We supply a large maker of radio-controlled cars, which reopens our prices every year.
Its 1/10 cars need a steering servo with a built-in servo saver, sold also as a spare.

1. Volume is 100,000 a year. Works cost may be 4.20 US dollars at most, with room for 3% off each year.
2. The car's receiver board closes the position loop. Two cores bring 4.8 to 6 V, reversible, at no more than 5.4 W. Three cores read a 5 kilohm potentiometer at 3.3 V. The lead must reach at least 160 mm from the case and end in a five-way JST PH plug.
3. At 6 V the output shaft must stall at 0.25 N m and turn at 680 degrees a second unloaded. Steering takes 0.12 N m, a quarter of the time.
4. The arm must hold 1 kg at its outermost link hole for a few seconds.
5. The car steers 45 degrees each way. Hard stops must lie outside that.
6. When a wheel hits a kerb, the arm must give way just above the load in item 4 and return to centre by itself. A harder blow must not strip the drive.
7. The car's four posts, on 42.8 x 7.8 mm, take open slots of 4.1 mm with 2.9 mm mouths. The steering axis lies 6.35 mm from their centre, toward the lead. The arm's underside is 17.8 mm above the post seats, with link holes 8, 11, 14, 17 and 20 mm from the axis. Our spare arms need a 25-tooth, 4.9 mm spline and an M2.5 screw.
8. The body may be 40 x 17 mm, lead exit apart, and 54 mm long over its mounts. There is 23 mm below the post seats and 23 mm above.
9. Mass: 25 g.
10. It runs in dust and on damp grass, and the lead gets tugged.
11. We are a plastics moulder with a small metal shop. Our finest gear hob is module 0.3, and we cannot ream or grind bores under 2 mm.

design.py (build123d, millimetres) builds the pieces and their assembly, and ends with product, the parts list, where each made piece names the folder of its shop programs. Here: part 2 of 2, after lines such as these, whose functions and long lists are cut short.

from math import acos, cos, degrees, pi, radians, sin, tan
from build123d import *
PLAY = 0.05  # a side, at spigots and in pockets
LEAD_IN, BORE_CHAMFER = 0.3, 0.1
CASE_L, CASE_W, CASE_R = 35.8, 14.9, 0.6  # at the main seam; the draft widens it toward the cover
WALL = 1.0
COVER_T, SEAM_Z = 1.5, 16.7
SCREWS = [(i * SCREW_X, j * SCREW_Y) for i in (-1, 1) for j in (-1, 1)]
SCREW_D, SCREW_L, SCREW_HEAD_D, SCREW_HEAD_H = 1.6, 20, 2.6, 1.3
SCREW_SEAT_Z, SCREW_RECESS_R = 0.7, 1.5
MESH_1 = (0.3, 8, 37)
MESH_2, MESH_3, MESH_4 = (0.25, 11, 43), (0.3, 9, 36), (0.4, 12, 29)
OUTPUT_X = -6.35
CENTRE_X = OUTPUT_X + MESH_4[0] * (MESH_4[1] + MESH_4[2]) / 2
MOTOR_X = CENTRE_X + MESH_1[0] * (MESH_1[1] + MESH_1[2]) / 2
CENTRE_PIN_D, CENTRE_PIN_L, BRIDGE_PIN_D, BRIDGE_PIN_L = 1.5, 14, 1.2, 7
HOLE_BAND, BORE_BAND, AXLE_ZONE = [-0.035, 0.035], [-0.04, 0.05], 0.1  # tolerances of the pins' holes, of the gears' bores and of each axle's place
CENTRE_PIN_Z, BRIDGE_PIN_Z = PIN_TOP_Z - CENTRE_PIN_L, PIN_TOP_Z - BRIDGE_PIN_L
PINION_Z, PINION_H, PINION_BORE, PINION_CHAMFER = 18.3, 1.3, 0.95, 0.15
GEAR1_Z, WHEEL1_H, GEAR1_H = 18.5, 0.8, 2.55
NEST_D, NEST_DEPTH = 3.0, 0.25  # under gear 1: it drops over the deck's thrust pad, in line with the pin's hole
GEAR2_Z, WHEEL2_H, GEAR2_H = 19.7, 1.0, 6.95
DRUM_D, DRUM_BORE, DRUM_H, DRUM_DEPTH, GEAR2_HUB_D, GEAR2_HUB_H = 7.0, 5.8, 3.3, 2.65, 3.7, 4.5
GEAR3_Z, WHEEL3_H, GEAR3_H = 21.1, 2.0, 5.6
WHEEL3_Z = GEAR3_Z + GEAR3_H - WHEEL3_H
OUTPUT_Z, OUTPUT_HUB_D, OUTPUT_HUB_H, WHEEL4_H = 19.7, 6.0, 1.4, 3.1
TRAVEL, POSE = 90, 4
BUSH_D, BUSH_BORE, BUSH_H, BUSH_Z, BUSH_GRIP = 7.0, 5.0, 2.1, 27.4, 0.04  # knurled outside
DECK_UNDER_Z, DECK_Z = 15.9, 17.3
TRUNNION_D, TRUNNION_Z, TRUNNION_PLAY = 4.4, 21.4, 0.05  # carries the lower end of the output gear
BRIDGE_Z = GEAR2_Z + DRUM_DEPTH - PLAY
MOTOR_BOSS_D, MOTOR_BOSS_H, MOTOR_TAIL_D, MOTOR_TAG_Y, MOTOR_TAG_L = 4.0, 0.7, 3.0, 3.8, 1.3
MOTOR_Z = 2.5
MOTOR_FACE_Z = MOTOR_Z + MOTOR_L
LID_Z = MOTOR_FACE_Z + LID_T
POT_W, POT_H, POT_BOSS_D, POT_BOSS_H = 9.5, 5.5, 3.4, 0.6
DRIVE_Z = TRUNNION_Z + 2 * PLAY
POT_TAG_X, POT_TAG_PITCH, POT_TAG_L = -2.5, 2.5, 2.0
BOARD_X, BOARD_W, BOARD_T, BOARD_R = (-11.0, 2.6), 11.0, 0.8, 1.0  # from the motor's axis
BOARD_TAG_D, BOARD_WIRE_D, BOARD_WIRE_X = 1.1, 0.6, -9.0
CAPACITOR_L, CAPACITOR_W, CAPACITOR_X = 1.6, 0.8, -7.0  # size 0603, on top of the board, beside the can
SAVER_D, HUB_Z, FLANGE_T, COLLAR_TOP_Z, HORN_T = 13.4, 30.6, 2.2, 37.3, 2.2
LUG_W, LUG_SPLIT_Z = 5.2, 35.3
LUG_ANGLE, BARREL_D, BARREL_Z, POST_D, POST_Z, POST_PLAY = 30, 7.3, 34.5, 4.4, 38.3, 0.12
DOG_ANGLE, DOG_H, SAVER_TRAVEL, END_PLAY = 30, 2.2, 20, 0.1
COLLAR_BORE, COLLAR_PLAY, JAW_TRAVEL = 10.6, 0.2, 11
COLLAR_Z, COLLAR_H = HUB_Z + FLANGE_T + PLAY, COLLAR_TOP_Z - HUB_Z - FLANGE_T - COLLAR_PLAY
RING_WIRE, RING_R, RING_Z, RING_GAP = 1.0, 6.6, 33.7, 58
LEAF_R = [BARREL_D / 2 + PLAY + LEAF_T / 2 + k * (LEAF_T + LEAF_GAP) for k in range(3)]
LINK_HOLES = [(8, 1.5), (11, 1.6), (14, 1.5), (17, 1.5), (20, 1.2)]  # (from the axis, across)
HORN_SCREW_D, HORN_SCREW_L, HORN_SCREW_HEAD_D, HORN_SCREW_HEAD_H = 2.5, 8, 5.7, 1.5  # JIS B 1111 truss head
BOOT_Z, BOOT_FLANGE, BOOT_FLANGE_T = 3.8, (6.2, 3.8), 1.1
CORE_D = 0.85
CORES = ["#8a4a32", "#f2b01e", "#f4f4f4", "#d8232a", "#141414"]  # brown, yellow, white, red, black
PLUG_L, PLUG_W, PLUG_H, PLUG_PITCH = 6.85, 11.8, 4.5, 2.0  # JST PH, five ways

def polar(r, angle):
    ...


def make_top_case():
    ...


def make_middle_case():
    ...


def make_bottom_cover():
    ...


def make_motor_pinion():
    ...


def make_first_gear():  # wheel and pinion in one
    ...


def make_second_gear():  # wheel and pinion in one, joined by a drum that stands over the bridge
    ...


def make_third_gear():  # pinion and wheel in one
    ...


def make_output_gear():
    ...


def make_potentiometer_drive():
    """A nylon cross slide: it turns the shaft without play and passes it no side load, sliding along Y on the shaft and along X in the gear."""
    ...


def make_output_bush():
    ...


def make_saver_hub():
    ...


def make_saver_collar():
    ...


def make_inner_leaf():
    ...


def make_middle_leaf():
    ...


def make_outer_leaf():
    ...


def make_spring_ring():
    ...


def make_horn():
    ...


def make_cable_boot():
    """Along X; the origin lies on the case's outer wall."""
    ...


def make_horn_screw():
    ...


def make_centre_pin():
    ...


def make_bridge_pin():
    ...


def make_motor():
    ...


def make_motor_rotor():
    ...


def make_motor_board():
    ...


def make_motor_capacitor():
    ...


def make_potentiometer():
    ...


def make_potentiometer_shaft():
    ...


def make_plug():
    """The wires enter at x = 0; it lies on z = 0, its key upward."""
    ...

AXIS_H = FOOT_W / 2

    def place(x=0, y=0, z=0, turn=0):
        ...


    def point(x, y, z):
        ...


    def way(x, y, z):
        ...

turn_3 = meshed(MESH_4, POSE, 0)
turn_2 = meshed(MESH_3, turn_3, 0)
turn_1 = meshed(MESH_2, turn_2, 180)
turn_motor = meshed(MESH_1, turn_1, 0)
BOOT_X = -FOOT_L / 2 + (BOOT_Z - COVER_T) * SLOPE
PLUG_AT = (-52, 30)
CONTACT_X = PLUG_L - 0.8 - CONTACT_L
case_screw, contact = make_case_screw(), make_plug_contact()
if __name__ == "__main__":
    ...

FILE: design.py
    assembly = Compound(children=[
        place() * make_middle_case(),  # Middle case-1
        place() * make_top_case(),  # Top case-1
        place() * make_bottom_cover(),  # Bottom cover-1
        *[place(x, y, SCREW_SEAT_Z, 20) * Rot(180, 0, 0) * case_screw for x, y in SCREWS],  # Case screw
        place(MOTOR_X, 0, MOTOR_Z) * make_motor(),  # Motor-1
        place(MOTOR_X, 0, MOTOR_Z) * make_motor_rotor(),  # Motor rotor-1
        place(MOTOR_X, 0, MOTOR_Z - BOARD_T) * make_motor_board(),  # Motor board-1
        place(MOTOR_X + CAPACITOR_X, 0, MOTOR_Z) * make_motor_capacitor(),  # Motor capacitor-1
        place(MOTOR_X, 0, PINION_Z, turn_motor) * make_motor_pinion(),  # Motor pinion-1
        place(CENTRE_X, 0, CENTRE_PIN_Z) * make_centre_pin(),  # Centre pin-1
        place(MOTOR_X, 0, BRIDGE_PIN_Z) * make_bridge_pin(),  # Bridge pin-1
        place(CENTRE_X, 0, GEAR1_Z, turn_1) * make_first_gear(),  # First gear-1
        place(MOTOR_X, 0, GEAR2_Z, turn_2) * make_second_gear(),  # Second gear-1
        place(CENTRE_X, 0, GEAR3_Z, turn_3) * make_third_gear(),  # Third gear-1
        place(OUTPUT_X, 0, OUTPUT_Z, POSE) * make_output_gear(),  # Output gear-1
        place(OUTPUT_X, 0, BUSH_Z) * make_output_bush(),  # Output bush-1
        place(OUTPUT_X, 0, DECK_UNDER_Z) * make_potentiometer(),  # Potentiometer-1
        place(OUTPUT_X, 0, DECK_UNDER_Z, POSE) * make_potentiometer_shaft(),  # Potentiometer shaft-1
        place(OUTPUT_X, 0, DRIVE_Z, POSE) * make_potentiometer_drive(),  # Potentiometer drive-1
        place(OUTPUT_X, 0, HUB_Z, POSE) * make_saver_hub(),  # Saver hub-1
        place(OUTPUT_X, 0, COLLAR_Z, POSE) * make_inner_leaf(),  # Inner leaf-1
        place(OUTPUT_X, 0, COLLAR_Z, POSE) * make_middle_leaf(),  # Middle leaf-1
        place(OUTPUT_X, 0, COLLAR_Z, POSE) * make_outer_leaf(),  # Outer leaf-1
        place(OUTPUT_X, 0, COLLAR_Z, POSE) * make_saver_collar(),  # Saver collar-1
        place(OUTPUT_X, 0, RING_Z, POSE) * make_spring_ring(),  # Spring ring-1
        place(OUTPUT_X, 0, COLLAR_TOP_Z, POSE) * make_horn(),  # Horn-1
        place(OUTPUT_X, 0, POST_Z, 55) * make_horn_screw(),  # Horn screw-1
        place(BOOT_X, 0, BOOT_Z) * make_cable_boot(),  # Cable boot-1
        Pos(*PLUG_AT) * make_plug(),  # Plug-1
        *[Pos(*PLUG_AT) * Pos(CONTACT_X, (k - 2) * PLUG_PITCH, 0.8) * contact for k in range(len(CORES))],  # Plug contact
    ])

    # The lead: (x, y, height of its middle, heading, roll from on edge to flat, pitch of the cores).
    LEAD = [
        (BOOT_X + 2.5, BOOT_Z, AXIS_H, 180, 0, CORE_D), (BOOT_X - 1, BOOT_Z, AXIS_H, 180, 0, CORE_D), (BOOT_X - 4.3, BOOT_Z, AXIS_H, 180, 0, CORE_D),
        (-24.9, 5.8, AXIS_H, 120, -10, CORE_D), (-29.4, 8.9, AXIS_H, 178, -6, CORE_D), (-36, 7.8, AXIS_H, 195, 14, CORE_D), (-46, 4.6, AXIS_H, 197, 22, CORE_D),
        (-62, 1, 4.5, 186, 10, CORE_D), (-78, 0, 2.2, 180, 0, CORE_D), (-82.5, 4.5, 2.2, 90, 0, CORE_D), (-78, 9, 2.2, 0, 0, CORE_D),
        (-56, 10, 2.2, 0, 0, CORE_D), (-51.5, 14.5, 2.2, 90, 0, CORE_D), (-56, 19, 2.2, 180, 0, CORE_D),
        (-78, 20, 2.2, 180, 0, CORE_D), (-83, 25, 2.2, 90, 0, CORE_D), (-78, PLUG_AT[1], 2.2, 0, 0, CORE_D),
        (-70, PLUG_AT[1], 2.1, 0, 45, CORE_D + 0.1), (-62, PLUG_AT[1], 1.8, 0, 90, CORE_D + 0.2),
        (PLUG_AT[0] - 2, PLUG_AT[1], 1.8, 0, 90, PLUG_PITCH), (PLUG_AT[0] + CONTACT_X, PLUG_AT[1], 1.8, 0, 90, PLUG_PITCH),
    ]

    def core(k):
        """Core k, from its terminal inside the case to its contact in the plug."""
        if k < 3:
            x, y = OUTPUT_X + POT_TAG_X, (k - 1) * POT_TAG_PITCH
            inside = [(point(x, y, DECK_UNDER_Z - POT_H - POT_TAG_L), way(0, 0, -1))]
        else:
            x, y = MOTOR_X + BOARD_WIRE_X, (2 * k - 7) * MOTOR_TAG_Y
            inside = [(point(x, y, MOTOR_Z), way(0, 0, 1)), (point(x - 2.8, y, MOTOR_Z + 2.8), way(-1, 0, 0)), (point(-11, k - 2, BOOT_Z - 0.6), way(-1, 0, 0))]
        outside = []
        for x, y, z, heading, roll, pitch in LEAD:
            down, aside = polar((k - 2) * pitch, roll)
            dx, dy = polar(aside, heading + 90)
            outside.append(([x + dx, y + dy, z - down], [*polar(1, heading), 0]))
        return {"d": CORE_D, "finish": f"{CORES[k]} plastic", "through": [["case", *stop] for stop in inside + outside]}

    def on_saver(x, y, z):
        return list((place(OUTPUT_X, 0, z, POSE) * Pos(x, y)).position)

    def across_gap(copy, r, half, z):
        return {"copy": copy, "from": ["output", on_saver(*polar(r, half), z)], "to": ["horn", on_saver(*polar(r, -half), z)], "window": True}

    LEAVES = ["Inner leaf-1", "Middle leaf-1", "Outer leaf-1"]
    JAWS = {"lower jaw": 1, "upper jaw": -1}
    ABOVE, BELOW = way(0, 0, 1), way(0, 0, -1)
    BLACK = "#2a2a2c plastic"
    MOTOR = "N20 brushed DC motor 6 V, 20000 rpm, 0.9 A and 2.2 mN m at stall, knurled shaft"
    POT = "rotary potentiometer 5 kohm linear, 270 degrees, 9.5 mm, shaft with two flats"
    LINK_AT = on_saver(LINK_HOLES[-1][0], 0, COLLAR_TOP_Z + HORN_T / 2)

    product = {
        "name": "Five-wire 25 g steering servo with saver",
        "yearly": 100000,
        "part_of": "1/10 radio-controlled car",
        "stands": False,
        "mounted": ["Top case-1"],
        "pieces": {
            "Top case": {"folder": "top_case", "material": "PA6-GF30", "finish": BLACK},
            "Middle case": {"folder": "middle_case", "material": "PA6-GF30", "finish": BLACK},
            "Bottom cover": {"folder": "bottom_cover", "material": "PA6-GF30", "finish": BLACK},
            "Motor pinion": {"folder": "motor_pinion", "material": "brass C360", "finish": "brass"},
            "First gear": {"folder": "first_gear", "material": "alloy steel 42CrMo4", "finish": "steel"},
            "Second gear": {"folder": "second_gear", "material": "alloy steel 42CrMo4", "finish": "steel"},
            "Third gear": {"folder": "third_gear", "material": "alloy steel 42CrMo4", "finish": "steel"},
            "Output gear": {"folder": "output_gear", "material": "alloy steel 42CrMo4", "finish": "steel"},
            "Potentiometer drive": {"folder": "potentiometer_drive", "material": "PA6", "finish": "white plastic"},
            "Output bush": {"folder": "output_bush", "material": "brass C360", "finish": "brass"},
            "Motor board": {"folder": "motor_board", "material": "FR4", "finish": "green plastic"},
            "Saver hub": {"folder": "saver_hub", "material": "PA6-GF30", "finish": BLACK},
            "Inner leaf": {"folder": "inner_leaf", "material": "spring steel", "finish": "blackened steel", "flexible": True},
            "Middle leaf": {"folder": "middle_leaf", "material": "spring steel", "finish": "blackened steel", "flexible": True},
            "Outer leaf": {"folder": "outer_leaf", "material": "spring steel", "finish": "blackened steel", "flexible": True},
            "Saver collar": {"folder": "saver_collar", "material": "acetal (POM)", "finish": BLACK},
            "Spring ring": {"folder": "spring_ring", "material": "spring steel", "finish": "chrome", "flexible": True},
            "Horn": {"folder": "horn", "material": "PA6-GF30", "finish": BLACK},
            "Cable boot": {"folder": "cable_boot", "material": "TPE", "finish": "#38383c plastic"},
            "Centre pin": {"bought": f"hardened and ground dowel pin {CENTRE_PIN_D} x {CENTRE_PIN_L}, 58 HRC", "material": "bearing steel 100Cr6", "finish": "steel", "grams": 0.19},
            "Bridge pin": {"bought": f"hardened and ground dowel pin {BRIDGE_PIN_D} x {BRIDGE_PIN_L}, 58 HRC", "material": "bearing steel 100Cr6", "finish": "steel", "grams": 0.07},
            "Case screw": {"bought": "thread-forming screw for plastics 1.6 x 20, pan head, cross recess", "material": "steel", "finish": "blackened steel", "grams": 0.3,
                           "threads": [{"male": True, "d": SCREW_D, "pitch": -0.6, "from": [0, 0, 0], "to": [0, 0, -SCREW_L]}]},
            "Horn screw": {"bought": "truss head screw M2.5 x 8, cross recess, with a nylon locking patch", "material": "steel", "finish": "blackened steel", "grams": 0.4,
                           "threads": [{"male": True, "d": HORN_SCREW_D, "pitch": 0.45, "from": [0, 0, 0], "to": [0, 0, -HORN_SCREW_L]}]},
            "Motor": {"bought": MOTOR, "material": "steel", "finish": "zinc steel", "grams": 4.2},
            "Motor rotor": {"bought": MOTOR, "material": "steel", "finish": "copper", "grams": 1.5},
            "Motor capacitor": {"bought": "ceramic capacitor 100 nF, 16 V, size 0603", "material": "ceramic", "finish": "#a88a62 plastic", "grams": 0.006},
            "Potentiometer": {"bought": POT, "material": "PBT-GF30", "finish": "#24406a plastic", "grams": 1.1},
            "Potentiometer shaft": {"bought": POT, "material": "brass", "finish": "brass", "grams": 0.3},
            "Plug": {"bought": "JST PHR-5 plug housing, 2 mm pitch", "material": "PA6", "finish": "white plastic", "grams": 0.2},
            "Plug contact": {"bought": "JST SPH-002T crimp contact 2 A", "material": "phosphor bronze", "finish": "tin", "grams": 0.03},
        },
        "bodies": {
            "case": ["Middle case-1"],
            # Leaves, collar and ring float between the lugs, and turn half as far as the horn when it gives way
            "output": ["Output gear-1", "Potentiometer drive-1", "Potentiometer shaft-1", "Saver hub-1", *LEAVES, "Saver collar-1", "Spring ring-1", "Horn screw-1"],
            "horn": ["Horn-1"],
            "third gear": ["Third gear-1"],
            "second gear": ["Second gear-1"],
            "first gear": ["First gear-1"],
            "rotor": ["Motor rotor-1", "Motor pinion-1"],
        },
        "joins": [
            ["Centre pin-1", "Middle case-1", "press"],
            ["Bridge pin-1", "Middle case-1", "press"],
            ["Output bush-1", "Top case-1", "press"],
            ["Motor pinion-1", "Motor rotor-1", "press"],
            ["Motor-1", "Middle case-1", "press"],
            ["Potentiometer drive-1", "Output gear-1", "press"],
            ["Potentiometer drive-1", "Potentiometer shaft-1", "press"],
            ["Motor board-1", "Motor-1", "solder"],
            ["Motor capacitor-1", "Motor board-1", "solder"],
            ["Potentiometer-1", "Middle case-1", "snap"],
            *[[f"Plug contact-{k + 1}", "Plug-1", "snap"] for k in range(len(CORES))],
        ],
        "joints": [
            {"name": "steer", "type": "hinge", "on": "case", "moves": "output", "at": point(OUTPUT_X, 0, BUSH_Z), "axis": ABOVE, "range": [-TRAVEL - POSE, TRAVEL - POSE]},
            {"name": "saver", "type": "hinge", "on": "output", "moves": "horn", "at": point(OUTPUT_X, 0, COLLAR_TOP_Z), "axis": ABOVE, "range": [-SAVER_TRAVEL, SAVER_TRAVEL]},
            {"name": "third gear", "type": "hinge", "on": "case", "moves": "third gear", "at": point(CENTRE_X, 0, WHEEL3_Z), "axis": ABOVE},
            {"name": "second gear", "type": "hinge", "on": "case", "moves": "second gear", "at": point(MOTOR_X, 0, GEAR2_Z + GEAR2_HUB_H), "axis": ABOVE},
            {"name": "first gear", "type": "hinge", "on": "case", "moves": "first gear", "at": point(CENTRE_X, 0, GEAR1_Z + WHEEL1_H), "axis": ABOVE},
            {"name": "rotor", "type": "hinge", "on": "case", "moves": "rotor", "at": point(MOTOR_X, 0, MOTOR_FACE_Z), "axis": ABOVE},
        ],
        "couples": [
            {"follows": "third gear", "drive": "steer", "ratio": -MESH_4[2] / MESH_4[1], "between": ["Third gear-1", "Output gear-1"]},
            {"follows": "second gear", "drive": "third gear", "ratio": -MESH_3[2] / MESH_3[1], "between": ["Second gear-1", "Third gear-1"]},
            {"follows": "first gear", "drive": "second gear", "ratio": -MESH_2[2] / MESH_2[1], "between": ["First gear-1", "Second gear-1"]},
            {"follows": "rotor", "drive": "first gear", "ratio": -MESH_1[2] / MESH_1[1], "between": ["Motor pinion-1", "First gear-1"]},
        ],
        "stops": [
            *[{"joint": "steer", "at": side * TRAVEL - POSE, "between": ["Output gear-1", "Top case-1"]} for side in (-1, 1)],
            *[{"joint": "saver", "at": side * SAVER_TRAVEL, "between": ["Horn-1", "Saver hub-1"]} for side in (-1, 1)],
        ],
        "limbs": [{"name": name, "of": "Saver collar-1", "box": [[-SAVER_D, min(side, side * SAVER_D), -1], [SAVER_D, max(side, side * SAVER_D), COLLAR_H + 1]],
                   "at": on_saver(-(SAVER_D + COLLAR_BORE) / 4, side, LUG_SPLIT_Z), "axis": way(0, 0, side), "range": [0, JAW_TRAVEL]} for name, side in JAWS.items()],
        "followers": [{"joint": name, "between": [name, "Horn-1"], "toward": -1} for name in JAWS],
        # The springs hold the horn on centre with 0.2 N m, and friction brings the breakaway to about 0.24 N m, just under the motor's stall.
        # They resist with 0.33 N m at 10 degrees and 0.43 N m at the dog.
        "springs": [
            *[across_gap(copy, r, LUG_ANGLE, COLLAR_Z + COLLAR_H / 2) for copy, r in zip(LEAVES, LEAF_R)],
            across_gap("Spring ring-1", RING_R, RING_GAP / 2, RING_Z),  # it presses on the lugs through the collar's ends
        ],
        # 2.2 mN m x 175 x 0.9 a mesh gives 0.25 N m at stall on 6 V; 20000 rpm / 175 gives 680 degrees a second unloaded.
        # It is rated at half of stall for steering, a quarter of the time; the payload takes 0.2 N m, and is held for seconds only.
        "drives": [{"joint": "steer", "by": ["Motor-1", "Motor rotor-1"], "rated": 0.12, "peak": 0.25, "speed": 680, "brake": False}],
        "tools": [{"on": "Horn-1", "at": LINK_AT, "payload_kg": 1.0}],
        # Supply, all from the car's receiver board through the five-way plug (2 A a contact):
        #   motor rail, 4.8 to 6 V, 0.9 A at stall, reversed by the car's H-bridge: red and black, 28 AWG, to the motor board,
        #     which carries the 100 nF capacitor and is soldered to the motor's two tags;
        #   sensor rail, 3.3 V, 0.7 mA: white to one end of the potentiometer, brown back from the other, yellow from its wiper to the car's input.
        #   The servo has no driver, brake or stop button of its own: the car's switch cuts both rails.
        "cables": [core(k) for k in range(len(CORES))],
        # Teeth, pins and journals are greased as they go in. The lead is threaded through the boot and soldered before the boot is seated.
        # Gear 1 rests on its pad until its pin is in. The leaves go on as one nested pack, and their cut corners spread them on the hub's lug.
        "order": [
            {"put": ["Middle case-1"]},
            {"put": ["First gear-1"], "path": [way(0, 0, NEST_DEPTH + PLAY), way(0, -16, 0)]},
            {"put": ["Centre pin-1", "Bridge pin-1"], "from": ABOVE, "travel": 12},
            {"put": ["Potentiometer-1", "Potentiometer shaft-1"], "from": BELOW, "travel": 26},
            {"group": "motor", "steps": [
                {"put": ["Motor board-1"]},
                {"put": ["Motor capacitor-1"], "from": ABOVE, "travel": 5},
                {"put": ["Motor-1", "Motor rotor-1"], "from": ABOVE, "travel": 5},
                {"put": ["Motor pinion-1"], "from": ABOVE, "travel": 5},
            ]},
            {"put": ["@motor"], "from": BELOW, "travel": 24},
            {"put": ["Second gear-1"], "from": ABOVE, "travel": 16},
            {"group": "output", "steps": [{"put": ["Output gear-1"]}, {"put": ["Potentiometer drive-1"], "from": BELOW, "travel": 6}]},
            {"put": ["@output"], "from": ABOVE, "travel": 12},
            {"put": ["Third gear-1"], "from": ABOVE, "travel": 24},
            {"group": "top", "steps": [{"put": ["Top case-1"]}, {"put": ["Output bush-1"], "from": BELOW, "travel": 15}]},
            {"put": ["@top"], "from": ABOVE, "travel": 40},
            {"put": ["Cable boot-1"], "from": BELOW, "travel": 8},
            {"put": ["Bottom cover-1"], "from": BELOW, "travel": 32},
            {"put": [f"Case screw-{k + 1}" for k in range(len(SCREWS))], "from": BELOW, "travel": 58},
            {"put": ["Saver hub-1"], "from": ABOVE, "travel": 46},
            {"group": "leaves", "steps": [{"put": [LEAVES[2]]}, *[{"put": [copy], "from": ABOVE, "travel": 8} for copy in LEAVES[1::-1]]]},
            {"put": ["@leaves"], "from": ABOVE, "travel": 50},
            {"group": "collar", "steps": [{"put": ["Saver collar-1"]}, {"put": ["Spring ring-1"], "from": BELOW, "travel": 4}]},
            {"put": ["@collar"], "from": ABOVE, "travel": 58},
            {"put": ["Horn-1"], "from": ABOVE, "travel": 64},
            {"put": ["Horn screw-1"], "from": ABOVE, "travel": 76},
            {"group": "plug", "steps": [{"put": ["Plug-1"]}, {"put": [f"Plug contact-{k + 1}" for k in range(len(CORES))], "from": [-1, 0, 0], "travel": 8}]},
            {"put": ["@plug"], "from": [0, 0, 1], "travel": 10},
        ],
        "show": [
            {"move": {"steer": -45 - POSE}, "seconds": 1.0},
            {"move": {"steer": 14 - POSE}, "seconds": 1.1},
            {"move": {"steer": -POSE}, "seconds": 0.6},
            {"move": {"saver": -SAVER_TRAVEL}, "seconds": 0.7},
            {"move": {"saver": 0}, "seconds": 0.4},
            {"move": {"steer": -TRAVEL}, "seconds": 1.0},
            {"move": {"steer": 0}, "seconds": 1.0},
        ],
        # The core pins of these holes are sized and set at the tools' trial. The centre pin's hole is the datum of the other axles.
        "tolerances": {
            "Middle case": {
                "datums": [[0, (CASE_W - WALL) / 2, SEAM_Z], [CENTRE_X, 0, DECK_Z], [OUTPUT_X + TRUNNION_D / 2, 0, OUTPUT_Z]],
                "features": [
                    {"at": [CENTRE_X, 0, DECK_Z], "size": HOLE_BAND, "position": AXLE_ZONE},
                    {"at": [MOTOR_X, 0, BRIDGE_Z - LEAD_IN], "size": HOLE_BAND, "position": AXLE_ZONE},
                    {"at": [MOTOR_X, 0, LID_Z - LEAD_IN], "size": "JS11", "position": AXLE_ZONE},
                    {"at": [OUTPUT_X + TRUNNION_D / 2, 0, OUTPUT_Z], "position": AXLE_ZONE},
                ],
            },
            **{name: {"features": [{"at": [0, 0, high - LEAD_IN], "size": BORE_BAND}]} for name, high in (("First gear", GEAR1_H), ("Second gear", GEAR2_H), ("Third gear", GEAR3_H))},
        },
        "spec": {"grams": 25, "volts": 6, "watts": 5.4, "loads": [{"joint": "steer", "newton_metres": 0.25}, {"on": "Horn-1", "newtons": 12.5, "way": way(0, 1, 0), "at": LINK_AT}]},
    }
